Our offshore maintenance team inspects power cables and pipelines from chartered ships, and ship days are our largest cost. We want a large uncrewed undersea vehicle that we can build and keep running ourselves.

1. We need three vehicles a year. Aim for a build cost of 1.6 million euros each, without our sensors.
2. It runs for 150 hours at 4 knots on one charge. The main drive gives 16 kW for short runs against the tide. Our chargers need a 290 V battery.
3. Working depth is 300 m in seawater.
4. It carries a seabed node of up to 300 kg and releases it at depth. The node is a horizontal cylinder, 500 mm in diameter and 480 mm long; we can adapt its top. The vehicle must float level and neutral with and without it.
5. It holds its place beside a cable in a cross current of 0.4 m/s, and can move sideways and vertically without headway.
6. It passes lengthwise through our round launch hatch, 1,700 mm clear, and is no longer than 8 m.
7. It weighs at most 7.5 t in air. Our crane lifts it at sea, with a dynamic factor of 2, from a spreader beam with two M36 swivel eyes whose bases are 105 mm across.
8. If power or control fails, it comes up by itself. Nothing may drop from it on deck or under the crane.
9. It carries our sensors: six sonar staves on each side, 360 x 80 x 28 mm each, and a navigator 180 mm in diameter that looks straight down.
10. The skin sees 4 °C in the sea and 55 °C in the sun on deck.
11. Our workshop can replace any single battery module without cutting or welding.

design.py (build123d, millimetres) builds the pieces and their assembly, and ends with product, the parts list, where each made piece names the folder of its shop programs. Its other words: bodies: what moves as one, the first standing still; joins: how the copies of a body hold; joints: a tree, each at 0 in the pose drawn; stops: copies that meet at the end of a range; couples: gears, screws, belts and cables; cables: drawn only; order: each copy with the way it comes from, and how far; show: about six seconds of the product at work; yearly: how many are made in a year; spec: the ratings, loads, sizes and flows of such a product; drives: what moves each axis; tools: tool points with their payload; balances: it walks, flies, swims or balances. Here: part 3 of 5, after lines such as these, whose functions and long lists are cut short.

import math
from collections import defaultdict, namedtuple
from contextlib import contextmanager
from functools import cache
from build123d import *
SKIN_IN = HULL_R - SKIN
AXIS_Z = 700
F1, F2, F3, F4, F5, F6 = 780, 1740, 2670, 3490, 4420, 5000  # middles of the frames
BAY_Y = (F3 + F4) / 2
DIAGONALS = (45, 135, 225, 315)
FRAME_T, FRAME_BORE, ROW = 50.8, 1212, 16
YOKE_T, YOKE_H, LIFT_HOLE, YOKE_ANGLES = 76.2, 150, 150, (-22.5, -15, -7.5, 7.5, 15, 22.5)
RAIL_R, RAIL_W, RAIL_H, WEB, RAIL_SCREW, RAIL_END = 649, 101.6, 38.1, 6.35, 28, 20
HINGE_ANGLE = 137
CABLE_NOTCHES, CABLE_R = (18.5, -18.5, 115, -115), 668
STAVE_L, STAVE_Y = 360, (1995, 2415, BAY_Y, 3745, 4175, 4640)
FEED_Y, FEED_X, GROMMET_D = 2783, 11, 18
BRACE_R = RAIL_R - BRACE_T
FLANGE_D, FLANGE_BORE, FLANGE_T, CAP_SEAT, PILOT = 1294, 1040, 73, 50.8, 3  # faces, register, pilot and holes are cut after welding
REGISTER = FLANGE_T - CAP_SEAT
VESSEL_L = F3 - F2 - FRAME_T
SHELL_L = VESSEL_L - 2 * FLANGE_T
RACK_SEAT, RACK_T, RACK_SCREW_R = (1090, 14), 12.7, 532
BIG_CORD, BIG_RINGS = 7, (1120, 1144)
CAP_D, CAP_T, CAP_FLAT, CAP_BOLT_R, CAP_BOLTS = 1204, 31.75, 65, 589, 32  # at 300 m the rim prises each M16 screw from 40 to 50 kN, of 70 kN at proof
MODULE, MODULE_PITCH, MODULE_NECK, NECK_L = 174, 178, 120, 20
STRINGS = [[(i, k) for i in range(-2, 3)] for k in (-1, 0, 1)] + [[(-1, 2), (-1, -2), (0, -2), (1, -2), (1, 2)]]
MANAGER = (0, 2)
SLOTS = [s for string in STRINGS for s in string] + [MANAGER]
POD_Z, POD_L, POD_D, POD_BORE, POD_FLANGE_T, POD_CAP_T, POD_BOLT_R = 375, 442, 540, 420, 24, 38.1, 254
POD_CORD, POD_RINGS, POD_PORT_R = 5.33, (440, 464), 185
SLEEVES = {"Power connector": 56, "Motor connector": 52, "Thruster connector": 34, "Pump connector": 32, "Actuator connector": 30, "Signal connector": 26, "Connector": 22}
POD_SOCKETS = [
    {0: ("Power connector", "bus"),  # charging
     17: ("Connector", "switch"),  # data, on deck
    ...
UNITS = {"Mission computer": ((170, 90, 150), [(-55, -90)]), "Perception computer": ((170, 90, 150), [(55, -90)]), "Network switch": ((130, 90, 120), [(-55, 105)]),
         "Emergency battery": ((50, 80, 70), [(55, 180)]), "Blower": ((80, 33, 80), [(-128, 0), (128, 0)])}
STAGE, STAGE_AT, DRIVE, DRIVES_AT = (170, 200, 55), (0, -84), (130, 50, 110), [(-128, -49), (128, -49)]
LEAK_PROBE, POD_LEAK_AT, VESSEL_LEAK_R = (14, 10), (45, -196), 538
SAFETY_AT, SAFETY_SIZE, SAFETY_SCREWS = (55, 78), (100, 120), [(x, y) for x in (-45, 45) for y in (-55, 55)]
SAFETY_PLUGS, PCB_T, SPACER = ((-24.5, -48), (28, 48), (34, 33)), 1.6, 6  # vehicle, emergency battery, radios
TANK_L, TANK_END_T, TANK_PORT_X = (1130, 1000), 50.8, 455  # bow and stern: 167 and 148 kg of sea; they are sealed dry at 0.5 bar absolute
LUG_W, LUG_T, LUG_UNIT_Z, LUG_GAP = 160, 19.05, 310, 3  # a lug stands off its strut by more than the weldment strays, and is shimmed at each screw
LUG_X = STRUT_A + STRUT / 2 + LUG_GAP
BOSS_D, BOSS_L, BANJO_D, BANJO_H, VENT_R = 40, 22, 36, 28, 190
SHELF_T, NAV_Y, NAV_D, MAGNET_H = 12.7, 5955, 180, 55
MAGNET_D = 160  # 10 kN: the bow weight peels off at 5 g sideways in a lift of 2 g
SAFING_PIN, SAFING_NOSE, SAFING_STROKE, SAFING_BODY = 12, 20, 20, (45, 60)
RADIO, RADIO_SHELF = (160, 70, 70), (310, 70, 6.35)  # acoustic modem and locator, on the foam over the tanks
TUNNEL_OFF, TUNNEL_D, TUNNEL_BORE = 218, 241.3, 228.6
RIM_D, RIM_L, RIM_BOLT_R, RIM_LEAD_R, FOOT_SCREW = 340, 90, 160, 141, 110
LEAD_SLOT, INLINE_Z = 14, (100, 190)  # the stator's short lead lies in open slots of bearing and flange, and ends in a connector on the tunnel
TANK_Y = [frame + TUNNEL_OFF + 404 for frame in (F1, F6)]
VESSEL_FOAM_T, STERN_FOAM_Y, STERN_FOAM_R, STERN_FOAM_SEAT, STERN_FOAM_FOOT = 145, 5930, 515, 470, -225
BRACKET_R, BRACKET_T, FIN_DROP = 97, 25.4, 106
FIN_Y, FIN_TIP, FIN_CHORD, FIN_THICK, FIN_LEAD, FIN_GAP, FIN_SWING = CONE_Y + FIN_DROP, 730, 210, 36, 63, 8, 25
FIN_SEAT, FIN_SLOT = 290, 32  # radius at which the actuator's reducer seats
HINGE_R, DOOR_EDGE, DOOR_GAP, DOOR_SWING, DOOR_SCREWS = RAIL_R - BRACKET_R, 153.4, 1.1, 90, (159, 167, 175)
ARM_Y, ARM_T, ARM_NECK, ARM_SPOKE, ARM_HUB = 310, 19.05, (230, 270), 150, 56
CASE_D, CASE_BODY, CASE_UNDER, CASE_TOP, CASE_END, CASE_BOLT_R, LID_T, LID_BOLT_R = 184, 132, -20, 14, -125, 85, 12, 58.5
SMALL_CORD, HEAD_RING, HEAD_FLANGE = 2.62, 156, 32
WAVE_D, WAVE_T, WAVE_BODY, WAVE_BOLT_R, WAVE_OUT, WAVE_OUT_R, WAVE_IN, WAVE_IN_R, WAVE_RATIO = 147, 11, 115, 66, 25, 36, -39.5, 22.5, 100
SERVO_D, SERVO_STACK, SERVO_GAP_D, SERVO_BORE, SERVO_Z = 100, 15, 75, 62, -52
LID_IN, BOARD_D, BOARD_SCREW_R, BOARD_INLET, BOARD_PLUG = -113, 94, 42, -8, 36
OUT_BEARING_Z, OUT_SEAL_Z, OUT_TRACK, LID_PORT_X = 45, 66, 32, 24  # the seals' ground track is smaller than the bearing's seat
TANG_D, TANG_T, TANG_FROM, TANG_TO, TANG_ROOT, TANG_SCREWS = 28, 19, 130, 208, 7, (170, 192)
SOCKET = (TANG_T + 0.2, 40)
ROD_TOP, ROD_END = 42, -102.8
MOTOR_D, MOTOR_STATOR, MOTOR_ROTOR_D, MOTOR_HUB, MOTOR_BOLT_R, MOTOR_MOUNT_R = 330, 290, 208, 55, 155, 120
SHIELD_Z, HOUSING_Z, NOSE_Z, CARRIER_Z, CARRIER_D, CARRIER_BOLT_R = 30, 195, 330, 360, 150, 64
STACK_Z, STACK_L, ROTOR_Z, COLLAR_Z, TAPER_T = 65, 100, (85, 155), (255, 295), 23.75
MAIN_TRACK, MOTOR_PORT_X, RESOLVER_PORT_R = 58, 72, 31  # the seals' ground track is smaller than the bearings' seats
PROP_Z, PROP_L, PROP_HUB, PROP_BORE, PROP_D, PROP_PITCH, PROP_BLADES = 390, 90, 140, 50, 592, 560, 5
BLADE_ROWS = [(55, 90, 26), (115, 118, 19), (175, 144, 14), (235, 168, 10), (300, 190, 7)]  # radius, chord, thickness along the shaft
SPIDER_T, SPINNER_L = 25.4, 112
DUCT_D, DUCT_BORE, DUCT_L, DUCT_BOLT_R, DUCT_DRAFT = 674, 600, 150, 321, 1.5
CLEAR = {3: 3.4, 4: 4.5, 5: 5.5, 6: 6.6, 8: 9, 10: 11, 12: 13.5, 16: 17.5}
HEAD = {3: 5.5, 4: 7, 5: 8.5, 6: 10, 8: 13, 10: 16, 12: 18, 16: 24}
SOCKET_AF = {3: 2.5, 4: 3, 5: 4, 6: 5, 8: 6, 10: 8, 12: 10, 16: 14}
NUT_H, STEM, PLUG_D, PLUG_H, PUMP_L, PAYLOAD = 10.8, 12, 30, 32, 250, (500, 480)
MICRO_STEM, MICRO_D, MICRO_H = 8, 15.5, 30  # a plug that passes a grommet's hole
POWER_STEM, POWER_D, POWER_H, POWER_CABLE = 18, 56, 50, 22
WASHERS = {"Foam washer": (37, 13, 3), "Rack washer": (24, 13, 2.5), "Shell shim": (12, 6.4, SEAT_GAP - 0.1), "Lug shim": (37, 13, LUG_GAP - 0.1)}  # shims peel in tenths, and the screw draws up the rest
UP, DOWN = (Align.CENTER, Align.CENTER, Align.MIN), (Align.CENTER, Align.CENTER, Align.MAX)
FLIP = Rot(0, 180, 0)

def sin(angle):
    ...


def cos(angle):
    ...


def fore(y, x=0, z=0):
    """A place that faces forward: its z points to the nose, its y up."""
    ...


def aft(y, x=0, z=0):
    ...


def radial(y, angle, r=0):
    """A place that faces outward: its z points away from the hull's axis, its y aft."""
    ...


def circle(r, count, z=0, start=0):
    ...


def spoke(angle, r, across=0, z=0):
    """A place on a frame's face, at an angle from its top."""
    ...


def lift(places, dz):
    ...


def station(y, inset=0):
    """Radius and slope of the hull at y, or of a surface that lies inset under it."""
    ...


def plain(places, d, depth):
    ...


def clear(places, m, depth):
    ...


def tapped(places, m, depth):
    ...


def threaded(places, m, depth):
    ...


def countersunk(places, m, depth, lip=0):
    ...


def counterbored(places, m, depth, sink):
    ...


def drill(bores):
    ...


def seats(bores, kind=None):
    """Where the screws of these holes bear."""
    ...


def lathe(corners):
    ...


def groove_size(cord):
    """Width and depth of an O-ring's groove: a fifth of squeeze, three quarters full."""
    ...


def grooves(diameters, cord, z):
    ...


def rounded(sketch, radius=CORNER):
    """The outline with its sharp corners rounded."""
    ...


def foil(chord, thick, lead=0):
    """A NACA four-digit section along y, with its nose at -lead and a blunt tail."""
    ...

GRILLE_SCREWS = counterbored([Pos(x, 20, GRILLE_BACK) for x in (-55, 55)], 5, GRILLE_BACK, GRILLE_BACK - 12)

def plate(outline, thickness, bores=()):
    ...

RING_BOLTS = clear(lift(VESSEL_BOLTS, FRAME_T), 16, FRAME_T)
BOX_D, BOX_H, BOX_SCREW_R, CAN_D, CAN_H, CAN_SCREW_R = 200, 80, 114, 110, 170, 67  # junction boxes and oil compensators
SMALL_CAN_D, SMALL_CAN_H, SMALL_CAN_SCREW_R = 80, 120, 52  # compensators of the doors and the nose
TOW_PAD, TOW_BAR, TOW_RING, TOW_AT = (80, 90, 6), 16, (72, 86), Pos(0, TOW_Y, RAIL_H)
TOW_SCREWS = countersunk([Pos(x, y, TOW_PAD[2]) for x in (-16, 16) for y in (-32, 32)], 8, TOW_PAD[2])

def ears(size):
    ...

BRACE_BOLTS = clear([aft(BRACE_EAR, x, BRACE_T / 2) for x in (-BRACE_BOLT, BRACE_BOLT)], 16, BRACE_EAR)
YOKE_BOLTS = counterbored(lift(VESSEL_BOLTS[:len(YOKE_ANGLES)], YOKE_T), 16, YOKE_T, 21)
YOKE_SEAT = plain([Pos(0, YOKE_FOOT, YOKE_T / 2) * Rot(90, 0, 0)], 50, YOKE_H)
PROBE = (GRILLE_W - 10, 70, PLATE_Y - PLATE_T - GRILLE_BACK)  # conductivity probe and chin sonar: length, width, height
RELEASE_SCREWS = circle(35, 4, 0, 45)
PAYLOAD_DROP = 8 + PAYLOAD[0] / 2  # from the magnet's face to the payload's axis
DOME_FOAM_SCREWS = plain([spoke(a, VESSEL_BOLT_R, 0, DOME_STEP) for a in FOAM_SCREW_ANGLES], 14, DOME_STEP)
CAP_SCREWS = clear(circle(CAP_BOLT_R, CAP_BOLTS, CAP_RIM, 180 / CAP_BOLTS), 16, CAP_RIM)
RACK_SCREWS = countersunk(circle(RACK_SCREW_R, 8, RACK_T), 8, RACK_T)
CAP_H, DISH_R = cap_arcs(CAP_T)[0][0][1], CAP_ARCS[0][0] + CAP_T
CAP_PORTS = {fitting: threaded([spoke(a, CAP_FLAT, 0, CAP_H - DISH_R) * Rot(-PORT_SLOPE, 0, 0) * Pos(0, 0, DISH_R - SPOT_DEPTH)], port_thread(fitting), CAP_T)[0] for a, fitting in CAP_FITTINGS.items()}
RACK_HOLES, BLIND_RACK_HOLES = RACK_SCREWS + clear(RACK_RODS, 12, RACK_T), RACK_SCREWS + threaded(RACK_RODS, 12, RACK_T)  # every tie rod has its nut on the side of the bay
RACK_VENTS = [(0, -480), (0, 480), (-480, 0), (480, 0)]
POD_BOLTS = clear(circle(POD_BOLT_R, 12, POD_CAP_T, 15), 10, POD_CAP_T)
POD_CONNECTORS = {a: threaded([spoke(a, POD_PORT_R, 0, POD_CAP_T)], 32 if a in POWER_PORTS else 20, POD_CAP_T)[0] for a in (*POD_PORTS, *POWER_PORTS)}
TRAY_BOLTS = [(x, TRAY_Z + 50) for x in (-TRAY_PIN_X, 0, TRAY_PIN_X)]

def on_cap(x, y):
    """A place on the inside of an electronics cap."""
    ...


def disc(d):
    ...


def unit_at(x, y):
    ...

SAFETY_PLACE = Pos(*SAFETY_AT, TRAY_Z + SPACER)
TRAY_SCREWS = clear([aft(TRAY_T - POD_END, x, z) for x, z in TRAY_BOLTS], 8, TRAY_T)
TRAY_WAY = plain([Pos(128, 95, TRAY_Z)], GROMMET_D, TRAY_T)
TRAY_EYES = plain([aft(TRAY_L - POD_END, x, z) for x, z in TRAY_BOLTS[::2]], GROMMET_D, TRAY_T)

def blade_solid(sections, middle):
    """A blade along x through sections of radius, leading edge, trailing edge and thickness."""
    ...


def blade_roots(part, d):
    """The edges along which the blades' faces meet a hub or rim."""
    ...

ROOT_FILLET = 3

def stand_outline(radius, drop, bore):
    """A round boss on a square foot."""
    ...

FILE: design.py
# ======== Actuator of fins and doors

CASE = [(CASE_D, CASE_UNDER, 1), (CASE_D, CASE_TOP, 0.5), (WAVE_D + 2, CASE_TOP, 0.5), (WAVE_D + 2, 0), (WAVE_BODY + 0.03, 0, 0.5), (WAVE_BODY + 0.03, -35), (SERVO_D - 3, -35), (SERVO_D - 3, SERVO_Z),
        (SERVO_D + 0.05, SERVO_Z), (SERVO_D + 0.05, CASE_END, 1.5), (CASE_BODY, CASE_END, 1), (CASE_BODY, CASE_UNDER)]
CASE_HOLES = (tapped(circle(WAVE_BOLT_R, 12), 5, 11) + tapped(circle(CASE_BOLT_R, 4, CASE_TOP, 45), 5, 14) + clear(circle(CASE_BOLT_R, 4, CASE_TOP), 6, CASE_TOP - CASE_UNDER)
              + tapped([p * FLIP for p in circle(LID_BOLT_R, 6, CASE_END)], 5, 11))
ACTUATOR_HEAD = [(CASE_D, CASE_TOP, 0.5), (CASE_D, HEAD_FLANGE, 1), (116, HEAD_FLANGE), (116, 52, 3), (76, 52), (76, OUT_SEAL_Z + 16, 1), (52, OUT_SEAL_Z + 16, 0.8), (52, OUT_SEAL_Z), (38, OUT_SEAL_Z), (38, 62), (55, 62),
                 (55, OUT_BEARING_Z + 14.5), (62, OUT_BEARING_Z + 14.5), (62, OUT_BEARING_Z - 1, 0.5), (96, OUT_BEARING_Z - 1), (96, 26.5), (118, 26.5), (118, 19), (143, 19), (143, 11.5), (WAVE_D + 1.94, 11.5, 0.5), (WAVE_D + 1.94, CASE_TOP)]
HEAD_SCREWS, MOUNT_SCREWS = clear(circle(CASE_BOLT_R, 4, HEAD_FLANGE, 45), 5, HEAD_FLANGE - CASE_TOP), clear(circle(CASE_BOLT_R, 4, HEAD_FLANGE), 6, HEAD_FLANGE - CASE_TOP)
LID_OUT, LID_RING_Z = CASE_END - LID_T, CASE_END + 6
LID = [(0, LID_OUT), (CASE_BODY, LID_OUT, 1), (CASE_BODY, CASE_END), (SERVO_D - 0.03, CASE_END), (SERVO_D - 0.03, LID_IN, 1), (0, LID_IN)]
LID_GROOVE = (SERVO_D - 2 * groove_size(SMALL_CORD)[1], LID_RING_Z, groove_size(SMALL_CORD)[0])
LID_SCREWS = clear([p * FLIP for p in circle(LID_BOLT_R, 6, LID_OUT)], 5, LID_T)
LID_PORTS = threaded([Pos(x, 0, LID_OUT) * FLIP for x in (-LID_PORT_X, LID_PORT_X)], 20, LID_IN - LID_OUT)  # leads, and oil
BOARD_SCREWS = circle(BOARD_SCREW_R, 3, 0, 90)
LID_HOLES = LID_SCREWS + LID_PORTS + tapped(lift(BOARD_SCREWS, LID_IN), 3, 8)
HUB_WEB = WAVE_IN - 6
ROTOR_HUB = [(68, WAVE_IN + 3, 0.5), (54.03, WAVE_IN + 3, 0.5), (54.03, WAVE_IN), (20, WAVE_IN), (20, HUB_WEB), (54, HUB_WEB), (54, -70, 0.5), (SERVO_BORE - 0.04, -70, 0.5), (SERVO_BORE - 0.04, SERVO_Z + 2), (68, SERVO_Z + 2)]
HUB_SCREWS = clear([p * FLIP for p in circle(WAVE_IN_R, 6, HUB_WEB)], 4, 6)
OUT_JOURNAL = 35.01  # ground to k5
OUTPUT_SHAFT = [(0, ROD_TOP + 3), (8, ROD_TOP + 3), (8, 27.5), (46, 27.5), (46, 23.3), (48.95, 23.3, 0.3), (48.95, WAVE_OUT), (86, WAVE_OUT, 0.5), (86, WAVE_OUT + 10, 0.5), (42, WAVE_OUT + 10), (42, OUT_BEARING_Z),
                (OUT_JOURNAL, OUT_BEARING_Z), (OUT_JOURNAL, OUT_BEARING_Z + 15), (OUT_TRACK, OUT_BEARING_Z + 18), (OUT_TRACK, 102), (TANG_D, 108), (TANG_D, TANG_TO, 1), (0, TANG_TO)]
OUTPUT_SCREWS = clear(circle(WAVE_OUT_R, 12, WAVE_OUT + 10), 5, 10)
ENCODER_ROD = [(0, ROD_TOP), (7.95, ROD_TOP, 0.5), (7.95, 27.5), (9.525, 27.5), (9.525, ROD_END, 0.3), (6.1, ROD_END), (6.1, ROD_END + 3), (0, ROD_END + 3)]
PIVOT_PIN = [(0, 112), (41, 112, 0.5), (41, 115), (29.92, 115), (29.92, 146), (TANG_D, 148), (TANG_D, 186, 1), (0, 186)]


def make_actuator_case():
    with BuildPart() as case:
        revolve(lathe(CASE), Axis.Z)
        revolve(grooves([HEAD_RING], SMALL_CORD, CASE_TOP), Axis.Z, mode=Mode.SUBTRACT)
        drill(CASE_HOLES)
    return case.part


def make_actuator_head():
    with BuildPart() as head:
        revolve(lathe(ACTUATOR_HEAD), Axis.Z)
        drill(HEAD_SCREWS + MOUNT_SCREWS)
    return head.part


def make_actuator_lid():
    d, z, width = LID_GROOVE
    with BuildPart() as lid:
        revolve(lathe(LID), Axis.Z)
        revolve(lathe([(d, z - width / 2), (SERVO_D, z - width / 2), (SERVO_D, z + width / 2), (d, z + width / 2)]), Axis.Z, mode=Mode.SUBTRACT)
        drill(LID_HOLES)
    return lid.part


def make_rotor_hub():
    with BuildPart() as hub:
        revolve(lathe(ROTOR_HUB), Axis.Z)
        drill(HUB_SCREWS)
    return hub.part


def tang_threads(stations):
    return threaded([Pos(TANG_T / 2, 0, z) * Rot(0, 90, 0) for z in stations], 6, TANG_T)


def shaft_with_tang(profile, start, bores):
    with BuildPart() as shaft:
        revolve(lathe(profile), Axis.Z)
        with BuildSketch(Plane.XZ):
            with Locations(*[(s * (TANG_T / 2 + 10), start + TANG_TO / 2) for s in (-1, 1)]):
                RectangleRounded(20, TANG_TO, TANG_ROOT)
        extrude(amount=TANG_D, both=True, mode=Mode.SUBTRACT)
        drill(bores)
    return shaft.part


def make_output_shaft():
    return shaft_with_tang(OUTPUT_SHAFT, TANG_FROM, OUTPUT_SCREWS + tang_threads(TANG_SCREWS))


PIVOT_TANG = 152


def make_pivot_pin():
    return shaft_with_tang(PIVOT_PIN, PIVOT_TANG, tang_threads(TANG_SCREWS[:1]))


def make_encoder_rod():
    with BuildPart() as rod:
        revolve(lathe(ENCODER_ROD), Axis.Z)
    return rod.part


def make_driver_board():
    return plate(disc(BOARD_D), PCB_T, plain(lift(BOARD_SCREWS, PCB_T), 3.2, PCB_T))


def bracket_foot(drop):
    return tapped([Pos(x, -drop, BRACKET_T / 2) * Rot(90, 0, 0) for x in (-RAIL_SCREW, RAIL_SCREW)], 12, 25)


def bracket_holes(drop):
    return bracket_foot(drop) + tapped(circle(CASE_BOLT_R, 4, BRACKET_T), 6, 17)


def bracket_outline(drop):
    return stand_outline(BRACKET_R, drop, CASE_BODY + 0.2)


def pivot_bracket_outline():
    return stand_outline(48, BRACKET_R, 34)


def make_door_bracket():
    return plate(bracket_outline(BRACKET_R), BRACKET_T, bracket_holes(BRACKET_R))


def make_fin_bracket():
    return plate(bracket_outline(FIN_DROP), BRACKET_T, bracket_holes(FIN_DROP))


def make_pivot_bracket():
    return plate(pivot_bracket_outline(), BRACKET_T, bracket_foot(BRACKET_R))


def fin_root(y):
    r, slope = station(FIN_Y)
    return r + FIN_GAP - y * sin(slope) / cos(slope)


FIN_SCREWS = countersunk([Pos(FIN_THICK / 2, 0, FIN_SEAT + z) * Rot(0, 90, 0) for z in TANG_SCREWS], 6, FIN_THICK / 2)


def make_fin():
    """z is the radius from the hull's axis; the root follows the tail cone."""
    fore_y, aft_y = -FIN_LEAD - 5, FIN_CHORD - FIN_LEAD + 5
    with BuildPart() as fin:
        extrude(Pos(0, 0, FIN_TIP) * foil(FIN_CHORD, FIN_THICK, FIN_LEAD), FIN_TIP - 300, dir=(0, 0, -1))
        with BuildSketch(Plane.YZ):
            Polygon((fore_y, fin_root(fore_y)), (fore_y, 290), (aft_y, 290), (aft_y, fin_root(aft_y)), align=None)
        extrude(amount=FIN_THICK, both=True, mode=Mode.SUBTRACT)
        with BuildSketch(Plane.XY.offset(FIN_SEAT + TANG_TO + 0.5)):
            SlotOverall(SOCKET[1], SOCKET[0], rotation=90)
        extrude(amount=-120, mode=Mode.SUBTRACT)
        drill(FIN_SCREWS)
    return fin.part


# the door's arm is drawn about its hinge, as seen from ahead
HINGE = (HINGE_R * sin(HINGE_ANGLE), HINGE_R * cos(HINGE_ANGLE))
TANG_TURN = Rot(0, 0, ARM_SPOKE - 90)
ARM_SCREW = clear([TANG_TURN * Pos(ARM_HUB / 2, 0, ARM_T / 2) * Rot(0, 90, 0)], 6, ARM_HUB / 2)
ARM_HOLES = ARM_SCREW + tapped([Pos(-HINGE[0], -HINGE[1]) * spoke(a, SKIN_IN, 0, ARM_T / 2) * Rot(-90, 0, 0) for a in DOOR_SCREWS], 6, 18)

def arm_outline():
    """A gooseneck that swings round the edge of the side panel."""
    hull = (-HINGE[0], -HINGE[1])
    with BuildSketch() as foot:
        with Locations(hull):
            Circle(SKIN_IN)
            Circle(SKIN_IN - 36, mode=Mode.SUBTRACT)
        Polygon(hull, *[(hull[0] + 900 * sin(a), hull[1] + 900 * cos(a)) for a in (DOOR_SCREWS[-1] + 2.5, DOOR_SCREWS[0] - 1.5)], align=None, mode=Mode.INTERSECT)
    with BuildSketch() as arm:
        Circle(ARM_NECK[1])
        Circle(ARM_NECK[0], mode=Mode.SUBTRACT)
        Polygon((0, 0), *[(500 * cos(a), 500 * sin(a)) for a in (ARM_SPOKE - 4, 200, 246)], align=None, mode=Mode.INTERSECT)
        with Locations(hull):
            Circle(SKIN_IN, mode=Mode.INTERSECT)
        with Locations(TANG_TURN):
            Polygon((-ARM_HUB / 2, -38), (ARM_HUB / 2, -38), (ARM_HUB / 2, ARM_NECK[1]), (-ARM_HUB / 2, ARM_NECK[1]), align=None)
        Circle(ARM_NECK[1], mode=Mode.INTERSECT)
        add(foot.sketch)
    with BuildSketch() as outline:
        add(rounded(arm.sketch))
        with Locations(TANG_TURN):
            SlotOverall(SOCKET[1], SOCKET[0], rotation=90, mode=Mode.SUBTRACT)
    return outline.sketch


def make_door_arm():
    return plate(arm_outline(), ARM_T, ARM_HOLES)


# ======== Main drive

CORD_D = MOTOR_STATOR - 2 * groove_size(SMALL_CORD)[1]
FRONT_SHIELD = [(0, 0), (MOTOR_D, 0, 1), (MOTOR_D, SHIELD_Z), (MOTOR_STATOR - 0.05, SHIELD_Z), (MOTOR_STATOR - 0.05, SHIELD_Z + 10, 1), (106, SHIELD_Z + 10), (106, 66, 1), (90, 66, 1), (90, 43), (83, 43), (83, 32),
                (37.05, 32), (37.05, 14), (0, 14)]
FRONT_GROOVE, REAR_GROOVE = (CORD_D, SHIELD_Z + 4.5, groove_size(SMALL_CORD)[0]), (CORD_D, HOUSING_Z - 4.5, groove_size(SMALL_CORD)[0])
FRONT_SCREWS = counterbored([p * FLIP for p in circle(MOTOR_BOLT_R, 8, 0, 22.5)], 8, SHIELD_Z, 9)
# power, oil, the resolver, whose port opens into the room between its stator and the bearing, and the water sensor
FRONT_PORTS = (threaded([Pos(-MOTOR_PORT_X, 0) * FLIP], 32, SHIELD_Z + 10) + threaded([Pos(MOTOR_PORT_X, 0) * FLIP], 20, SHIELD_Z + 10) + threaded([Pos(0, RESOLVER_PORT_R) * FLIP], 20, 32)
               + threaded([Pos(0, -MOTOR_PORT_X) * FLIP], 10, SHIELD_Z + 10))
FRONT_HOLES = FRONT_SCREWS + FRONT_PORTS + tapped([p * FLIP for p in circle(MOTOR_MOUNT_R, 6, 0, 30)], 12, 26)
MOTOR_HOUSING = [(MOTOR_D, SHIELD_Z, 0.5), (MOTOR_D, HOUSING_Z, 0.5), (MOTOR_STATOR + 0.06, HOUSING_Z, 1.5), (MOTOR_STATOR + 0.06, SHIELD_Z, 1.5)]
HOUSING_THREADS = tapped(circle(MOTOR_BOLT_R, 8, HOUSING_Z, 22.5) + [p * FLIP for p in circle(MOTOR_BOLT_R, 8, SHIELD_Z, 22.5)], 8, 18)
TAPER_Z = (COLLAR_Z[0] - TAPER_T, COLLAR_Z[1] + TAPER_T)  # backs of the outer rings
REAR_SHIELD = [(MOTOR_STATOR - 0.05, HOUSING_Z - 10, 1), (MOTOR_STATOR - 0.05, HOUSING_Z), (MOTOR_D, HOUSING_Z), (MOTOR_D, HOUSING_Z + 22, 1), (CARRIER_D + 30, HOUSING_Z + 22), (CARRIER_D, HOUSING_Z + 50),
               (CARRIER_D, NOSE_Z, 0.5), (110, NOSE_Z, 1), (110, TAPER_Z[0]), (99, TAPER_Z[0]), (99, HOUSING_Z - 10)]
REAR_SCREWS = counterbored(circle(MOTOR_BOLT_R, 8, HOUSING_Z + 22, 22.5), 8, 22, 9)
REAR_HOLES = REAR_SCREWS + tapped(circle(CARRIER_BOLT_R, 8, NOSE_Z, 22.5), 8, 18)
SHIM_T = 1
SPIGOT_Z = TAPER_Z[1] + SHIM_T
CARRIER = [(109.96, SPIGOT_Z, 1), (109.96, NOSE_Z), (CARRIER_D, NOSE_Z, 0.5), (CARRIER_D, CARRIER_Z, 0.5), (80, CARRIER_Z, 1), (80, CARRIER_Z - 18), (64, CARRIER_Z - 18), (64, TAPER_Z[1] + 6), (99, TAPER_Z[1] + 6), (99, SPIGOT_Z)]
CARRIER_GROOVE = (110 - 2 * groove_size(SMALL_CORD)[1], NOSE_Z - 5, groove_size(SMALL_CORD)[0])
CARRIER_SCREWS = counterbored(circle(CARRIER_BOLT_R, 8, CARRIER_Z, 22.5), 8, CARRIER_Z - NOSE_Z, 9)
CARRIER_HOLES = CARRIER_SCREWS + tapped(circle(CARRIER_BOLT_R, 4, CARRIER_Z), 10, 20)
SHAFT_END = PROP_Z + PROP_L - 3
FRONT_JOURNAL, TAPER_JOURNAL, PROP_JOURNAL = 50.01, 60.01, PROP_BORE - 0.03  # ground: k5 under the bearings, f6 in the propeller
MAIN_SHAFT = [(0, 16), (9.5, 16, 0.5), (9.5, 43), (FRONT_JOURNAL, 43, 1), (FRONT_JOURNAL, 64), (MOTOR_HUB - 0.03, 64, 1), (MOTOR_HUB - 0.03, ROTOR_Z[1]), (TAPER_JOURNAL, ROTOR_Z[1]), (TAPER_JOURNAL, COLLAR_Z[0]), (72, COLLAR_Z[0], 0.5),
              (72, COLLAR_Z[1], 0.5), (TAPER_JOURNAL, COLLAR_Z[1]), (TAPER_JOURNAL, SPIGOT_Z), (MAIN_TRACK, SPIGOT_Z + 3), (MAIN_TRACK, PROP_Z, 1.5), (PROP_JOURNAL, PROP_Z), (PROP_JOURNAL, SHAFT_END, 1), (0, SHAFT_END)]
Key = namedtuple("Key", "width height length depth z")
KEYS = {MOTOR_HUB: Key(16, 10, 56, 6, sum(ROTOR_Z) / 2), PROP_BORE: Key(14, 9, 56, 5.5, PROP_Z + PROP_L / 2)}  # DIN 6885 A, by the seat's diameter
KEY_SEATS = {d: Pos(d / 2 - key.depth, 0, key.z) * Rot(0, 90, 0) for d, key in KEYS.items()}
SHAFT_THREAD = tapped([Pos(0, 0, SHAFT_END)], 16, 36)
ROTOR_CARRIER = [(MOTOR_HUB, ROTOR_Z[0], 1), (160, ROTOR_Z[0]), (160, STACK_Z + 5), (179.95, STACK_Z + 5, 1), (179.95, STACK_Z + STACK_L), (190, STACK_Z + STACK_L), (190, STACK_Z + STACK_L + 6, 1),
                 (160, STACK_Z + STACK_L + 6), (160, ROTOR_Z[1]), (MOTOR_HUB, ROTOR_Z[1], 1)]


def turned(profile, bores=(), groove=None):
    with BuildPart() as piece:
        revolve(lathe(profile), Axis.Z)
        if groove:
            d, z, width = groove
            revolve(lathe([(d, z - width / 2), (d + 10, z - width / 2), (d + 10, z + width / 2), (d, z + width / 2)]), Axis.Z, mode=Mode.SUBTRACT)
        drill(bores)
    return piece.part


def make_front_shield():
    return turned(FRONT_SHIELD, FRONT_HOLES, FRONT_GROOVE)


def make_motor_housing():
    return turned(MOTOR_HOUSING, HOUSING_THREADS)


def make_rear_shield():
    return turned(REAR_SHIELD, REAR_HOLES, REAR_GROOVE)


def make_seal_carrier():
    return turned(CARRIER, CARRIER_HOLES, CARRIER_GROOVE)


def make_main_shaft():
    with BuildPart() as shaft:
        add(turned(MAIN_SHAFT, SHAFT_THREAD))
        for d, key in KEYS.items():
            with BuildSketch(Plane(KEY_SEATS[d])):
                SlotOverall(key.length, key.width)
            extrude(amount=key.height, mode=Mode.SUBTRACT)
    return shaft.part


def keyway_top(bore):
    return bore / 2 - KEYS[bore].depth + KEYS[bore].height + 0.3


def cut_keyway(bore):
    with Locations((0, 0, -10)):
        Box(keyway_top(bore), KEYS[bore].width, 250, align=(Align.MIN, Align.CENTER, Align.MIN), mode=Mode.SUBTRACT)


def make_rotor_carrier():
    with BuildPart() as carrier:
        add(turned(ROTOR_CARRIER))
        cut_keyway(MOTOR_HUB)
    return carrier.part


def blade_sections(extra=0):
    """Leading and trailing edge (y, z) and thickness of the blade's section at each radius."""
    for r, chord, thick in BLADE_ROWS:
        angle = math.degrees(math.atan(PROP_PITCH / (2 * math.pi * max(r, PROP_HUB / 2))))
        half = (chord / 2 + extra) * (0.85 if r < PROP_HUB / 2 else 1)
        yield r, (half * cos(angle), PROP_L / 2 - half * sin(angle)), (-half * cos(angle), PROP_L / 2 + half * sin(angle)), thick


def propeller_casting(bore):
    foil = blade_solid(blade_sections(), PROP_L / 2)
    with BuildPart() as blade:
        add(foil)
        Cylinder(PROP_D / 2, 3 * PROP_L, rotation=(0, 0, 180), mode=Mode.INTERSECT)
    with BuildPart() as propeller:
        Cylinder(PROP_HUB / 2, PROP_L, rotation=(0, 0, 180), align=UP)
        with PolarLocations(0, PROP_BLADES):
            add(blade.part)
        fillet(blade_roots(propeller.part, PROP_HUB), ROOT_FILLET)
        if bore:
            Hole(bore / 2)
    return propeller.part


def make_propeller():
    with BuildPart() as propeller:
        add(propeller_casting(PROP_BORE))
        cut_keyway(PROP_BORE)
    return propeller.part


SPINNER_SEAT = 24
SPINNER = [(17.5, 0), (PROP_HUB, 0, 1), (PROP_HUB, 18), (46, SPINNER_L, 3), (28, SPINNER_L), (28, SPINNER_SEAT), (17.5, SPINNER_SEAT)]


def make_spinner():
    """Its screw draws the propeller onto the shaft's shoulder."""
    return turned(SPINNER)


SPIDER_SCREWS = counterbored(circle(CARRIER_BOLT_R, 4, SPIDER_T), 10, SPIDER_T, 11)
DUCT_BOLTS = clear(circle(DUCT_BOLT_R, 4, SPIDER_T), 8, SPIDER_T)


def spider_outline():
    with BuildSketch() as spider:
        Circle(95)
        with PolarLocations(0, 2, angular_range=180):
            SlotCenterToCenter(2 * DUCT_BOLT_R, 22)
    with BuildSketch() as outline:
        add(rounded(spider.sketch, 30))
        Circle(42, mode=Mode.SUBTRACT)
    return outline.sketch


def make_duct_spider():
    return plate(spider_outline(), SPIDER_T, SPIDER_SCREWS + DUCT_BOLTS)


DUCT_THREADS = tapped([p * FLIP for p in circle(DUCT_BOLT_R, 4)], 8, 28)
DUCT_WALLS = [[(DUCT_BOLT_R + 9, 0), (DUCT_D / 2, DUCT_L / 2), (DUCT_BORE / 2 + 14, DUCT_L)], [(DUCT_BOLT_R - 9, 0), (DUCT_BORE / 2, DUCT_L / 2), (DUCT_BORE / 2 + 6, DUCT_L)]]  # outside and inside: mouth, waist, tail


def duct_section():
    with BuildSketch(Plane.XZ) as section:
        with BuildLine():
            for (lip, waist, trail), side in zip(DUCT_WALLS, (-1, 1)):
                for end, way in ((lip, -1), (trail, 1)):
                    TangentArc(waist, end, tangent=(side * sin(DUCT_DRAFT), way * cos(DUCT_DRAFT)))
            for k in (0, 2):
                Line(DUCT_WALLS[0][k], DUCT_WALLS[1][k])
        make_face()
    return section.sketch


def make_duct():
    with BuildPart() as duct:
        revolve(duct_section(), Axis.Z)
        drill(DUCT_THREADS)
    return duct.part



@cache
def make_cap_screw(m, length):
    with BuildPart() as screw:
        revolve(lathe([(0, -length), (m, -length, m / 10), (m, 0), (HEAD[m], 0), (HEAD[m], m, m / 10), (0, m)]), Axis.Z)
        with BuildSketch(Plane.XY.offset(m)):
            RegularPolygon(SOCKET_AF[m] / 2, 6, major_radius=False)
        extrude(amount=-0.55 * m, mode=Mode.SUBTRACT)
    return screw.part


@cache
def make_flush_screw(m, length):
    with BuildPart() as screw:
        revolve(lathe([(0, -length), (m, -length, m / 10), (m, -0.62 * m), (2.24 * m, 0), (0, 0)]), Axis.Z)
        with BuildSketch():
            RegularPolygon(SOCKET_AF[m - 1 - (m > 6)] / 2, 6, major_radius=False)
        extrude(amount=-0.44 * m, mode=Mode.SUBTRACT)
    return screw.part


def make_tie_rod(length):
    return turned([(0, 0), (12, 0), (12, -length, 0.6), (0, -length)])


def make_nut():
    with BuildPart() as nut:
        with BuildSketch():
            RegularPolygon(9, 6, major_radius=False)
            Circle(6, mode=Mode.SUBTRACT)
        extrude(amount=NUT_H)
    return nut.part


def make_ring(outer, bore, height):
    """Washers, spacers, bearing rings and magnet rings."""
    return turned([(bore, 0, 0.3), (outer, 0, 0.3), (outer, height, 0.3), (bore, height, 0.3)])


def make_threaded_insert():
    return turned([(6, 0), (7, 0), (7, -12), (6, -12)])


def make_o_ring(bore, cord):
    with BuildPart() as ring:
        Torus((bore + cord) / 2, cord / 2)
    return ring.part


def make_lip_seal(shaft, outer, width):
    """The open side, with the lip, looks up."""
    return turned([(outer, 0, 0.5), (outer, width, 0.5), (outer - 4, width), (outer - 4, 2), (shaft + 5, 2), (shaft + 5, width - 0.4), (shaft + 3, width - 0.4), (shaft, 0.72 * width), (shaft + 3, 2), (shaft + 3, 0)])


def make_seal_seat(shaft, outer, seat, head):
    """The standing half of a face seal, in its rubber cup; the lapped faces meet at z = 0."""
    return turned([(shaft + 2, -seat), (outer, -seat, 0.5), (outer, 0, 0.5), (shaft + 2, 0)])


def make_seal_head(shaft, outer, seat, head):
    """The turning half: face ring, spring, bellows and locking collar."""
    return turned([(shaft + 3, 0), (shaft + 10, 0), (shaft + 10, 2), (outer - 3, 2, 0.5), (outer - 3, head, 1), (shaft, head), (shaft, 4), (shaft + 3, 4)])


def make_taper_cup():
    return turned([(91, 0), (110, 0, 1.5), (110, 19), (101.1, 19)])


def make_taper_cone():
    return turned([(60, 1.75), (91.8, 1.75), (102, 21), (82, 21), (82, TAPER_T), (60, TAPER_T, 2)])


def make_key(size):
    with BuildPart() as key:
        with BuildSketch():
            SlotOverall(size.length, size.width)
        extrude(amount=size.height)
    return key.part


def make_grommet(wall):
    rim = GROMMET_D + 3
    return turned([(9, -wall - 2, 0.5), (rim, -wall - 2, 1), (rim, -wall), (GROMMET_D, -wall), (GROMMET_D, 0), (rim, 0), (rim, 2, 1), (9, 2, 0.5)])


def make_pivot_bush():
    return turned([(30, 2), (42, 2), (42, 0), (34, 0), (34, -24, 0.5), (30, -24)])


def make_stator(outer, bore, stack, winding):
    """Laminations, and the windings' heads at both ends."""
    return turned([(outer, 0, 0.3), (outer, stack, 0.3), (outer - 5, stack), (outer - 5, stack + winding, 2), (bore + 2, stack + winding, 2), (bore + 2, stack), (bore, stack), (bore, 0), (bore + 2, 0), (bore + 2, -winding, 2),
                   (outer - 5, -winding, 2), (outer - 5, 0)])


WAVE_SCREWS = clear(circle(WAVE_BOLT_R, 12, WAVE_T), 5, WAVE_T)
WAVE_OUT_THREADS = threaded(circle(WAVE_OUT_R, 12, WAVE_OUT), 5, 7.5)
WAVE_IN_THREADS = threaded([p * FLIP for p in circle(WAVE_IN_R, 6, WAVE_IN)], 4, 4.5)


def make_reducer_housing():
    return turned([(WAVE_BODY, -32.5, 1), (WAVE_BODY, 0), (WAVE_D, 0), (WAVE_D, WAVE_T, 0.5), (WAVE_BODY, WAVE_T), (WAVE_BODY, 24, 1), (97.2, 24), (97.2, 2.1), (44.2, 2.1), (44.2, -32.5)], WAVE_SCREWS)


def make_reducer_output():
    return turned([(44.2, 2.3), (97, 2.3), (97, WAVE_OUT, 0.5), (49, WAVE_OUT, 0.3), (49, WAVE_OUT - 2), (44.2, WAVE_OUT - 2)], WAVE_OUT_THREADS)


def make_reducer_input():
    return turned([(36, WAVE_IN), (54, WAVE_IN, 0.3), (54, -32.9), (44, -32.9), (44, 26), (36, 26)], WAVE_IN_THREADS)


def make_encoder_magnet():
    return turned([(0, 0), (6, 0, 0.15), (6, 3, 0.15), (0, 3)])


def make_connector(sleeve):
    """A bulkhead socket with its keyed plug and locking sleeve."""
    return turned([(0, -STEM), (20, -STEM, 1), (20, 0), (PLUG_D, 0, 0.5), (PLUG_D, 10, 1), (sleeve - 8, 10), (sleeve - 8, 13), (sleeve, 13, 1), (sleeve, PLUG_H, 3), (0, PLUG_H)])


def make_power_connector(sleeve):
    return turned([(0, -POWER_STEM), (32, -POWER_STEM, 1), (32, 0), (POWER_D, 0, 0.5), (POWER_D, 14, 1), (sleeve - 10, 14), (sleeve - 10, 18), (sleeve, 18, 1), (sleeve, POWER_H, 4), (0, POWER_H)])


def make_micro_connector():
    return turned([(0, -MICRO_STEM), (10, -MICRO_STEM, 0.5), (10, 0), (MICRO_D, 0, 0.5), (MICRO_D, 6), (12, 6), (12, 9), (MICRO_D, 9), (MICRO_D, MICRO_H, 2), (0, MICRO_H)])


def make_line_connector():
    """Plug and socket, in a rubber saddle that fits the tunnel."""
    (first, last), sleeve = INLINE_Z, SLEEVES["Thruster connector"]
    with BuildPart() as pair:
        with Locations((0, RIM_LEAD_R, first)):
            add(turned([(0, 0), (sleeve - 6, 0, 4), (sleeve - 6, 40), (sleeve, 40, 1), (sleeve, 65, 1), (sleeve - 6, 65), (sleeve - 6, last - first, 4), (0, last - first)]))
        with Locations((0, RIM_LEAD_R, first + 6)):
            Box(24, 25, 30, align=(Align.CENTER, Align.MAX, Align.MIN))
        Cylinder(TUNNEL_D / 2, last, align=UP, mode=Mode.SUBTRACT)
    return pair.part


def make_banjo_elbow():
    """Its eye lies round z; its compression nut looks along x, and takes the last 16 of a stub."""
    tip = TANK_PORT_X - LUG_X - LUG_T - PUMP_L
    with BuildPart() as banjo:
        Cylinder(BANJO_D / 2, BANJO_H, align=UP)
        with Locations(Pos(0, 0, BANJO_H / 2) * Rot(0, 90, 0)):
            Cylinder(10, tip, align=UP)
        with BuildSketch(Plane.YZ.offset(tip)):
            with Locations((0, BANJO_H / 2)):
                RegularPolygon(12, 6, major_radius=False)
        extrude(amount=16)
        with Locations(Pos(0, 0, BANJO_H / 2) * Rot(0, 90, 0)):
            Cylinder(5, tip, align=UP, mode=Mode.SUBTRACT)
            with Locations((0, 0, tip - 2)):
                Cylinder(7, 20, align=UP, mode=Mode.SUBTRACT)
        revolve(lathe([(0, 0), (20.2, 0), (20.2, 7), (27, 7), (27, BANJO_H - 7), (20.2, BANJO_H - 7), (20.2, BANJO_H), (0, BANJO_H)]), Axis.Z, mode=Mode.SUBTRACT)
    return banjo.part


BANJO_BOLT_L = BANJO_H + 16


def make_banjo_bolt():
    with BuildPart() as bolt:
        revolve(lathe([(0, 0), (20, 0), (20, -BANJO_BOLT_L, 1), (12, -BANJO_BOLT_L), (12, -7), (0, -7)]), Axis.Z)
        with BuildSketch():
            RegularPolygon(13.5, 6, major_radius=False)
        extrude(amount=9)
        with Locations(Pos(0, 0, -BANJO_H / 2) * Rot(0, 90, 0)):
            Cylinder(4, 24, mode=Mode.SUBTRACT)
    return bolt.part


def make_safing_bolt():
    """Its spring holds the pin out; the sea draws it in, by the piston, from 8 m down."""
    d, length = SAFING_BODY
    return turned([(SAFING_PIN + 0.1, -SAFING_NOSE), (20, -SAFING_NOSE, 1), (20, 0), (d, 0, 1), (d, length, 3), (0, length), (0, 18 + SAFING_STROKE), (36.2, 18 + SAFING_STROKE), (36.2, 8), (SAFING_PIN + 0.1, 8)])


def make_safing_pin():
    tip = -SAFING_NOSE - SAFING_STROKE
    return turned([(0, tip), (SAFING_PIN, tip, 2), (SAFING_PIN, 8), (36, 8), (36, 18), (0, 18)])


def make_guide_pin():
    return turned([(0, -12), (8, -12, 0.8), (8, 0), (13, 0), (13, 3), (9, 3), (9, 17), (3, 27), (0, 27)])


def make_stop_key():
    with BuildPart() as key:
        Cylinder(11, 14, align=UP)
        with Locations(Pos(0, 0, 35) * Rot(90, 0, 0)):
            Torus(25, 3)
    return key.part


TOW_HINGE = Pos(0, 0, TOW_PAD[2] + TOW_BAR / 2)


def make_tow_pad():
    with BuildPart() as pad:
        with Locations(TOW_HINGE * Rot(0, 90, 0)):
            Cylinder(TOW_BAR / 2 + 5.5, 30)
            Cylinder(TOW_BAR / 2 + 0.3, 30, mode=Mode.SUBTRACT)
        with BuildSketch():
            RectangleRounded(*TOW_PAD[:2], 10)
        extrude(amount=TOW_PAD[2])
        drill(TOW_SCREWS)
    return pad.part


def make_tow_ring():
    with BuildPart() as ring:
        with BuildSketch(mode=Mode.PRIVATE) as loop:
            RectangleRounded(*TOW_RING, 20, align=(Align.CENTER, Align.MIN))
        with BuildSketch(Plane.YZ):
            Circle(TOW_BAR / 2)
        sweep(path=loop.wire())
    return ring.part


def make_relief_valve():
    """The sea holds its poppet shut."""
    return turned([(0, -4), (24, -4), (24, -POWER_STEM), (32, -POWER_STEM, 1), (32, 0), (50, 0, 0.5), (50, 30, 2), (36, 30), (36, 26), (0, 26)])


def make_hose_nipple():
    return turned([(8, -STEM), (20, -STEM, 1), (20, 0), (30, 0, 1), (30, 10, 1), (13, 10), (13, PLUG_H, 1), (8, PLUG_H)])


def make_screw_plug():
    with BuildPart() as plug:
        revolve(lathe([(0, -14), (20, -14, 1), (20, 0), (25, 0), (25, 4, 0.5), (0, 4)]), Axis.Z)
        with BuildSketch(Plane.XY.offset(4)):
            RegularPolygon(5, 6, major_radius=False)
        extrude(amount=-7.5, mode=Mode.SUBTRACT)
    return plug.part


MODULE_L = VESSEL_L - 2 * (REGISTER + RACK_SEAT[1])
TERMINAL_X, TERMINAL_Z = 35, MODULE_L / 2 + NECK_L + 6


def make_battery_module():
    """Square necks with a lead-in sit in the racks; both terminals are at one end."""
    with BuildPart() as module:
        with BuildSketch():
            RectangleRounded(MODULE, MODULE, 12)
        extrude(amount=MODULE_L / 2, both=True)
        with BuildSketch():
            RectangleRounded(MODULE_NECK, MODULE_NECK, 12)
        extrude(amount=MODULE_L / 2 + NECK_L, both=True)
        levels = module.edges().group_by(Axis.Z)
        chamfer(levels[0] + levels[-1], 5)
        with Locations((-TERMINAL_X, 0, 0), (TERMINAL_X, 0, 0)):
            Cylinder(12, TERMINAL_Z, align=UP)
    return module.part


def ear_screws(size):
    return clear(lift(ears(size), 4), 5, 4)


def make_unit(size, bores=()):
    """A closed box with a screw ear at each end."""
    with BuildPart() as unit:
        with BuildSketch():
            RectangleRounded(size[0] + 32, 30, 5)
        extrude(amount=4)
        with BuildSketch():
            RectangleRounded(size[0], size[1], 4)
        extrude(amount=size[2])
        drill([*ear_screws(size), *bores])
    return unit.part


def make_can(d, height, screws, bores=()):
    """A round housing on a flange."""
    rim = 2 * math.hypot(screws[0].at.position.X, screws[0].at.position.Y) + 20
    return turned([(0, 0), (rim, 0), (rim, 8), (d, 8), (d, height, 4), (0, height)], [*screws, *bores])


PROBE_THREADS = tapped([Pos(b.at.position.X, b.at.position.Y, PROBE[2]) for b in GRILLE_SCREWS], 5, 10)
BOX_SCREWS, CAN_SCREWS = clear(circle(BOX_SCREW_R, 4, 8, 45), 6, 8), clear(circle(CAN_SCREW_R, 2, 8), 6, 8)
SMALL_CAN_SCREWS = clear(circle(SMALL_CAN_SCREW_R, 2, 8), 6, 8)
NAV_BOLTS = clear(circle(NAV_D / 2 + 12, 4, 8, 45), 8, 8)
RELEASE_THREADS = tapped([p * FLIP for p in RELEASE_SCREWS], 10, 20)
STAVE_SCREWS = counterbored([Pos(0, s * (STAVE_L / 2 - 30), 28) for s in (-1, 1)], 6, 28, 14)
STAVE_PORTS = tapped([fore(-STAVE_L / 2, FEED_X, 14), fore(-STAVE_L / 2, -FEED_X, 14), aft(STAVE_L / 2, -FEED_X, 14)], 10, MICRO_STEM + 3)  # feed, bow chain, stern chain
RADIO_PORTS = tapped([fore(-RADIO[1] / 2, 0, RADIO[2] / 2), aft(RADIO[1] / 2, 0, RADIO[2] / 2)], 10, MICRO_STEM + 3)  # transducer or antenna, and vehicle
ANODE_SCREW = counterbored([Pos(0, 0, 30)], 10, 30, 18)
PUMP_SCREWS = clear([Pos(x, 0, 8) for x in (-55, 55)], 8, 8)


def make_navigator():
    """Its transducers look down."""
    return turned([(0, -140), (NAV_D, -140, 10), (NAV_D, 0), (NAV_D + 46, 0), (NAV_D + 46, 8), (NAV_D, 8), (NAV_D, 65, 5), (0, 65)], NAV_BOLTS)


def make_release_magnet(d):
    return turned([(0, 0), (d, 0, 1), (d, MAGNET_H, 1), (0, MAGNET_H)], RELEASE_THREADS)


def make_sonar_stave(ports=()):
    with BuildPart() as stave:
        with BuildSketch():
            RectangleRounded(80, STAVE_L, 6)
        extrude(amount=28)
        drill([*STAVE_SCREWS, *ports])
    return stave.part


def make_anode():
    with BuildPart() as anode:
        with BuildSketch():
            SlotOverall(150, 50)
        extrude(amount=30)
        drill(ANODE_SCREW)
    return anode.part


def make_port_insert():
    """Camera or lamp."""
    return turned([(0, 0), (49.8, 0, 1), (49.8, 59.8, 0.5), (32, 59.8), (32, 66, 2), (0, 66)])


def make_capsule(d, height):
    return turned([(0, 0), (d, 0, 0.5), (d, height, d / 5), (0, height)])


def valve_body(profile):
    with BuildPart() as body:
        revolve(lathe(profile), Axis.Z)
        with BuildSketch():
            RectangleRounded(140, 94, 10)
        extrude(amount=8)
        drill(PUMP_SCREWS)
    return body.part


def make_pump_case():
    """Drive, motor and pump in one; it draws at its end and discharges into the flooded hull."""
    return valve_body([(0, 0), (94, 0), (94, 150), (80, 150), (80, PUMP_L - 20, 4), (14, PUMP_L - 20), (14, PUMP_L), (8, PUMP_L), (8, 200), (50.2, 200), (50.2, 40), (0, 40)])


def make_pump_rotor():
    return turned([(0, 40.1), (50, 40.1), (50, 199.9), (0, 199.9)])


def make_flood_valve():
    return valve_body([(0, 0), (70, 0), (70, 90, 3), (44, 90), (44, PUMP_L - 20, 3), (14, PUMP_L - 20), (14, PUMP_L), (8, PUMP_L), (8, 120), (0, 120)])


def make_payload():
    """A seabed sensor node, with a cupped armature that the release magnet holds and centres."""
    with BuildPart() as node:
        with Locations(fore(0, 0, -PAYLOAD_DROP)):
            Cylinder(PAYLOAD[0] / 2, PAYLOAD[1])
        fillet(node.edges().filter_by(GeomType.CIRCLE), 30)
        revolve(lathe([(0, -30), (MAGNET_D + 20, -30), (MAGNET_D + 20, 8), (MAGNET_D + 10, 8), (MAGNET_D + 1, 0), (0, 0)]), Axis.Z)
    return node.part


# ======== Where each copy sits, and in which order it goes in

AFLOAT = Pos(0, 0, AXIS_Z)
TURNED = Pos(0, BAY_Y) * Rot(0, 0, 180) * Pos(0, -BAY_Y)  # end for end, about the middle of the bay
HERE, AHEAD, ASTERN, ABOVE, BELOW = Pos(), (0, -1, 0), (0, 1, 0), (0, 0, 1), (0, 0, -1)
COPIES, BODIES, JOINS, ORDER, STANDARD = defaultdict(list), defaultdict(list), [], [], {}
JOINTS, STOPS, COUPLES, DRIVES, CABLES, MAGNETS, PINS = [], [], [], [], [], {}, defaultdict(dict)
DOORS = {"port door": HERE, "starboard door": TURNED}
FINS = dict(zip(("upper port fin", "lower port fin", "lower starboard fin", "upper starboard fin"), DIAGONALS))
OPEN_GROUPS = [ORDER]


def xyz(v):
    return [round(c, 4) + 0 for c in v]


def way(place, direction=ABOVE):
    return xyz((place * Pos(direction)).position - place.position)


def point(place):
    return xyz((AFLOAT * place).position)


def place(piece, at, body=None):
    COPIES[piece].append(AFLOAT * at)
    name = f"{piece}-{len(COPIES[piece])}"
    if body:
        BODIES[body].append(name)
    return name


def step(names, direction, travel):
    OPEN_GROUPS[-1].append({"put": names, "from": list(direction), "travel": round(travel)})


def put(piece, places, travel, comes=ABOVE, body=None, aside=None):
    """Copies of a piece, each coming in along a direction of its own frame, after a move from aside if there is one."""
    places = places if isinstance(places, list) else [places]
    names, ways = [place(piece, p, body) for p in places], [tuple(way(p, comes)) for p in places]
    if aside:
        OPEN_GROUPS[-1] += [{"put": [n], "path": [way(p, Vector(comes) * travel), way(p, aside)]} for n, p in zip(names, places)]
        return names
    for w in dict.fromkeys(ways):
        step([n for n, own in zip(names, ways) if own == w], w, travel)
    return names


def put_unit(parts, at, travel, comes=ABOVE, aside=None):
    """The parts of one bought unit: piece, place in the unit, body."""
    names = [place(piece, at * p, body) for piece, p, body in parts]
    if aside:
        OPEN_GROUPS[-1].append({"put": names, "path": [way(at, Vector(comes) * travel), way(at, aside)]})
    else:
        step(names, way(at, comes), travel)
    return names


@contextmanager
def group(name, direction, travel):
    OPEN_GROUPS.append([])
    yield
    ORDER.append({"group": name, "steps": OPEN_GROUPS.pop()})
    step(["@" + name], direction, travel)


def join(how, first, *others):
    JOINS.extend([a, b, how] for a in first for names in others for b in names)


def screw(at, bores, length, body=None, aside=None):
    """Screws of one length in the holes of a piece that sits at this place. Locking compound secures them, and keeps the sea from between steel and aluminium."""
    kind, d = bores[0][1:3]
    m, flush = max(size for size in CLEAR if CLEAR[size] <= d) if kind == "plain" else d, kind == "countersunk"
    piece = f"{'Flush' if flush else 'Cap'} screw M{m}x{length}"
    STANDARD[piece] = f"{'ISO10642' if flush else 'ISO4762'} M{m}x{length}"
    return put(piece, [at * p for p in seats(bores)], length + bores[0].sink + 5, ABOVE, body, aside)


def from_behind(bores):
    return [b._replace(at=b.at * Pos(0, 0, -b.depth) * FLIP) for b in bores]


def tie(at, bores, grip, washer="Foam washer"):
    """Rods with nut and washer, which hold foam down or racks together."""
    mouths, length = [at * b.at for b in bores], 10 * math.ceil((grip + 30) / 10)
    STANDARD[f"Tie rod M12x{length}"] = f"ROD M12x{length}"
    put(f"Tie rod M12x{length}", lift(mouths, 17), length + 5)
    put(washer, mouths, 25)
    put("Nut M12", lift(mouths, WASHERS[washer][2]), 20)


def o_rings(at, diameters, cord, z):
    """O-rings in the grooves of a face; they lie against the inner wall, where the sea presses them."""
    for d in diameters:
        o_ring(at * Pos(0, 0, z - groove_size(cord)[1] / 2), math.ceil(d - groove_size(cord)[0]), cord)


def o_ring(at, bore, cord, stretched=False):
    piece = f"O-ring {bore:.0f}x{cord}"
    STANDARD[piece] = f"ORING {bore:.0f}x{cord}"
    if stretched:
        OPEN_GROUPS[-1].append({"put": [place(piece, at)], "in_place": "opened"})
    else:
        put(piece, at, 20)


def hinge(name, at, swing=None, **more):
    JOINTS.append({"name": name, "type": "hinge", "on": "hull", "moves": name, "at": point(at), "axis": way(at), **({"range": swing} if swing else {}), **more})


def drive(joint, by, rated, peak, speed):
    DRIVES.append({"joint": joint, "by": by, "rated": rated, "peak": peak, "speed": speed, "brake": False})


def cable(d, *corners, at=HERE, finish="black rubber"):
    """Straight runs between corners, with bends of 3.3 diameters' radius."""
    points = [(AFLOAT * at * Pos(c)).position for c in corners]
    runs = [(b - a).normalized() for a, b in zip(points, points[1:])]
    through = [(points[0], runs[0])]
    for p, u, v in zip(points[1:], runs, runs[1:]):
        back = max(d, 3.3 * d * math.tan(math.radians(u.get_angle(v) / 2)))
        through += [(p - u * back, u), (p + v * back, v)]
    through.append((points[-1], runs[-1]))
    CABLES.append({"d": d, "finish": finish, "through": [["hull", xyz(p), xyz(u)] for p, u in through]})


def wires(count, d, *corners, at=HERE, apart=(1, 0, 1)):
    """Single cores of the 290 V circuits, side by side."""
    for k in range(count):
        cable(d, *corners, at=at * Pos(Vector(apart) * d * (k - (count - 1) / 2)), finish="orange rubber")


def spot(at, x=0, y=0, z=0):
    return tuple((at * Pos(x, y, z)).position)


def rim(angle, y, r=CABLE_R):
    return r * sin(angle), y, r * cos(angle)


def flanks(y, way=1):
    """Places of two braces or cleats that point aft (1) or forward (-1) from a station."""
    return [radial(y, a, BRACE_R) * Rot(0, 0, 90 - 90 * way) for a in (90, -90)]

def battery_vessel(name, side, direction, brace):
    """Its middle is at the origin of "at", and z points at the bay. The fittings go into the cap, and their leads onto the manager, before it is closed."""
    at = side * aft((F2 + F3) / 2)
    ends = [at * turn * Pos(0, 0, SHELL_L / 2) for turn in (FLIP, HERE)]
    racks = lift(ends, CAP_SEAT - RACK_SEAT[1])
    with group(name, direction, 2600):
        shells = [put("Vessel shell", side * Pos(0, (F2 + F3) / 2) * turn, 100, BELOW) for turn in (HERE, FLIP)]
        flanges = put("Vessel flange", ends, 60)
        join("weld", *shells)
        join("weld", flanges, *shells)
        join("glue", flanges[1:], put("Leak probe", ends[1] * Pos(0, -VESSEL_LEAK_R) * FLIP, 5, aside=(0, 60, 0)))
        for quarter in (0, 90):  # the lower shell carries the lower foam
            for k in range(-2, 3):
                spots = [at * Pos(0, 0, k * VESSEL_FOAM_T) * turn * spoke(quarter, 0, 0, -VESSEL_FOAM_T / 2) for turn in (HERE, FLIP)]
                join("glue", shells[quarter == 0], put("Vessel foam", spots, 60, (sin(45), cos(45), 0)))
        put("Blind rack", racks[0], 60)
        screw(racks[0], RACK_SCREWS, 25)
        put("Battery module", [at * Pos(i * MODULE_PITCH, k * MODULE_PITCH) for i, k in SLOTS[:-1]], VESSEL_L + 40)
        put("Battery manager", at * Pos(*[MODULE_PITCH * v for v in MANAGER]), VESSEL_L + 40)
        put("Battery rack", racks[1], 60)
        screw(racks[1], RACK_SCREWS, 25)
        tie(racks[1], RACK_HOLES[len(RACK_SCREWS):], MODULE_L + RACK_T, "Rack washer")
        for end in ends:
            cap, ring = end * Pos(0, 0, CAP_SEAT), end * Pos(0, 0, FLANGE_T)
            o_rings(end, BIG_RINGS, BIG_CORD, CAP_SEAT)
            if end is ends[0]:
                put("Blind cap", cap, 80)
            else:
                with group(name + " cap", way(cap), 80):
                    put("Vessel cap", cap, 80)
                    for fitting, b in CAP_PORTS.items():
                        put(fitting, cap * b.at, 25)
            screw(cap, CAP_SCREWS, 55)
            put("Ring frame", ring, CAP_H + 10)
            screw(ring, RING_BOLTS if end is ends[1] else RING_BOLTS[len(YOKE_BOLTS):], 75)
        yoke = ends[0] * Pos(0, 0, FLANGE_T + FRAME_T)
        with group(name + " yoke", way(yoke), 100):
            join("glue", put("Lifting yoke", yoke, 80), put("Lifting socket", yoke * YOKE_SEAT[0].at * FLIP, YOKE_H + 10, BELOW))
        screw(yoke, YOKE_BOLTS, 130)
        put("Dome foam", yoke, 90)
        put("Foam washer", [yoke * b.at for b in DOME_FOAM_SCREWS], 60)
        screw(yoke * Pos(0, 0, WASHERS["Foam washer"][2]), DOME_FOAM_SCREWS, 45)
        for foot in flanks(F2 - FRAME_T / 2, -1):
            put(brace, side * foot, 90, ASTERN)
            screw(side * foot, BRACE_BOLTS, 75)
    top, neck, manager = TERMINAL_Z, MODULE_L / 2 + NECK_L, MANAGER[1] * MODULE_PITCH
    for n, string in enumerate(STRINGS):
        stops = [(-TERMINAL_X, manager)] + [(i * MODULE_PITCH + x, k * MODULE_PITCH) for i, k in string for x in (-TERMINAL_X, TERMINAL_X)] + [(TERMINAL_X, manager)]
        for k, (a, b) in enumerate(zip(stops[::2], stops[1::2])):
            height = top + 21 + 6 * n * (k in (0, 5)) * (n < 3)
            cable(6, (*a, top), (*a, height), (*b, height), (*b, top), at=at, finish="orange rubber")
    power, data = [Pos(0, 0, SHELL_L / 2 + CAP_SEAT) * CAP_PORTS[fitting].at for fitting in ("Power connector", "Signal connector")]
    wires(2, 10, spot(power, z=-POWER_STEM), spot(power, z=-POWER_STEM - 33), (-20, manager - 40, top + 40), (-20, manager - 40, neck), at=at, apart=(0, 1.1, 0))
    cable(5, spot(data, z=-STEM), spot(data, z=-CAP_T - 12), (20, manager - 40, top + 45), (20, manager - 40, neck), at=at, finish="red rubber")
    back, vent = SHELL_L / 2 - LEAK_PROBE[1], RACK_VENTS[0][1]
    cable(3, (0, -VESSEL_LEAK_R, back), (0, -VESSEL_LEAK_R, back - 15), (0, vent, back - 15), (0, vent, top), (0, manager - 100, top), (0, manager - MODULE_NECK / 2, neck - 3), at=at, finish="red rubber")


def electronics_cap(at, stage, sockets, hand):
    """Its connectors and their leads go in while both sides are free."""
    cap = put("Electronics cap", at, 40)
    for angle, (fitting, *units) in sockets.items():
        put(fitting, at * POD_CONNECTORS[hand * angle].at, 25)
    for piece, size, where in ((stage, STAGE, STAGE_AT), *[("Thruster drive", DRIVE, p) for p in DRIVES_AT]):
        put(piece, at * on_cap(*where), 40)
        screw(at * on_cap(*where), ear_screws(size), 12)
    join("glue", cap, put("Leak probe", at * on_cap(*POD_LEAK_AT), 20))


def electronics_vessel():
    at = Pos(0, BAY_Y, POD_Z)
    flanges = [side * at * fore(-POD_L / 2) for side in (HERE, TURNED)]
    caps = lift(flanges, POD_FLANGE_T)
    with group("electronics vessel", ASTERN, 2300):
        join("weld", put("Electronics tube", at * fore(0), 500), put("Electronics flange", flanges, 40))
        for flange in flanges:
            o_rings(flange, POD_RINGS, POD_CORD, POD_FLANGE_T)
        with group("electronics tray", AHEAD, 520):
            electronics_cap(caps[0], "Power converter", POD_SOCKETS[0], 1)
            put("Electronics tray", at, 40, ASTERN)
            screw(at, TRAY_SCREWS, 20)
            put("Grommet", [at * b.at for b in TRAY_WAY + TRAY_EYES], 15)
            put("Spacer", [at * SAFETY_PLACE * Pos(x, y, -SPACER) for x, y in SAFETY_SCREWS], 10)
            put("Safety board", at * SAFETY_PLACE, 20)
            screw(at * SAFETY_PLACE, clear([Pos(x, y, PCB_T) for x, y in SAFETY_SCREWS], 3, PCB_T), 14)
            for piece, (size, places) in UNITS.items():
                for where in places:
                    put(piece, at * unit_at(*where), size[2] + 20)
                    screw(at * unit_at(*where), ear_screws(size), 10)
        with group("electronics lid", ASTERN, 130):
            electronics_cap(caps[1], "Propulsion inverter", POD_SOCKETS[1], -1)
            put("Guide pin", [caps[1] * Pos(x, z) * FLIP for x, z in TRAY_BOLTS[::2]], 20)
        for cap in caps:
            screw(cap, POD_BOLTS, 60)


def shaft_seals(kind, at, sizes, width, body, travel):
    """A face seal keeps out sea and silt. Behind it a lip seal faces the sea: it lets the oil, which a compensator holds 0.5 bar over the sea, out to the faces, and no water in."""
    lip = put(kind + " shaft seal", at, travel)
    seat, head = put_unit([(kind + " seal seat", HERE, None), (kind + " seal head", HERE, body)], at * Pos(0, 0, width + sizes[2]), travel)
    return lip + [seat], [head]
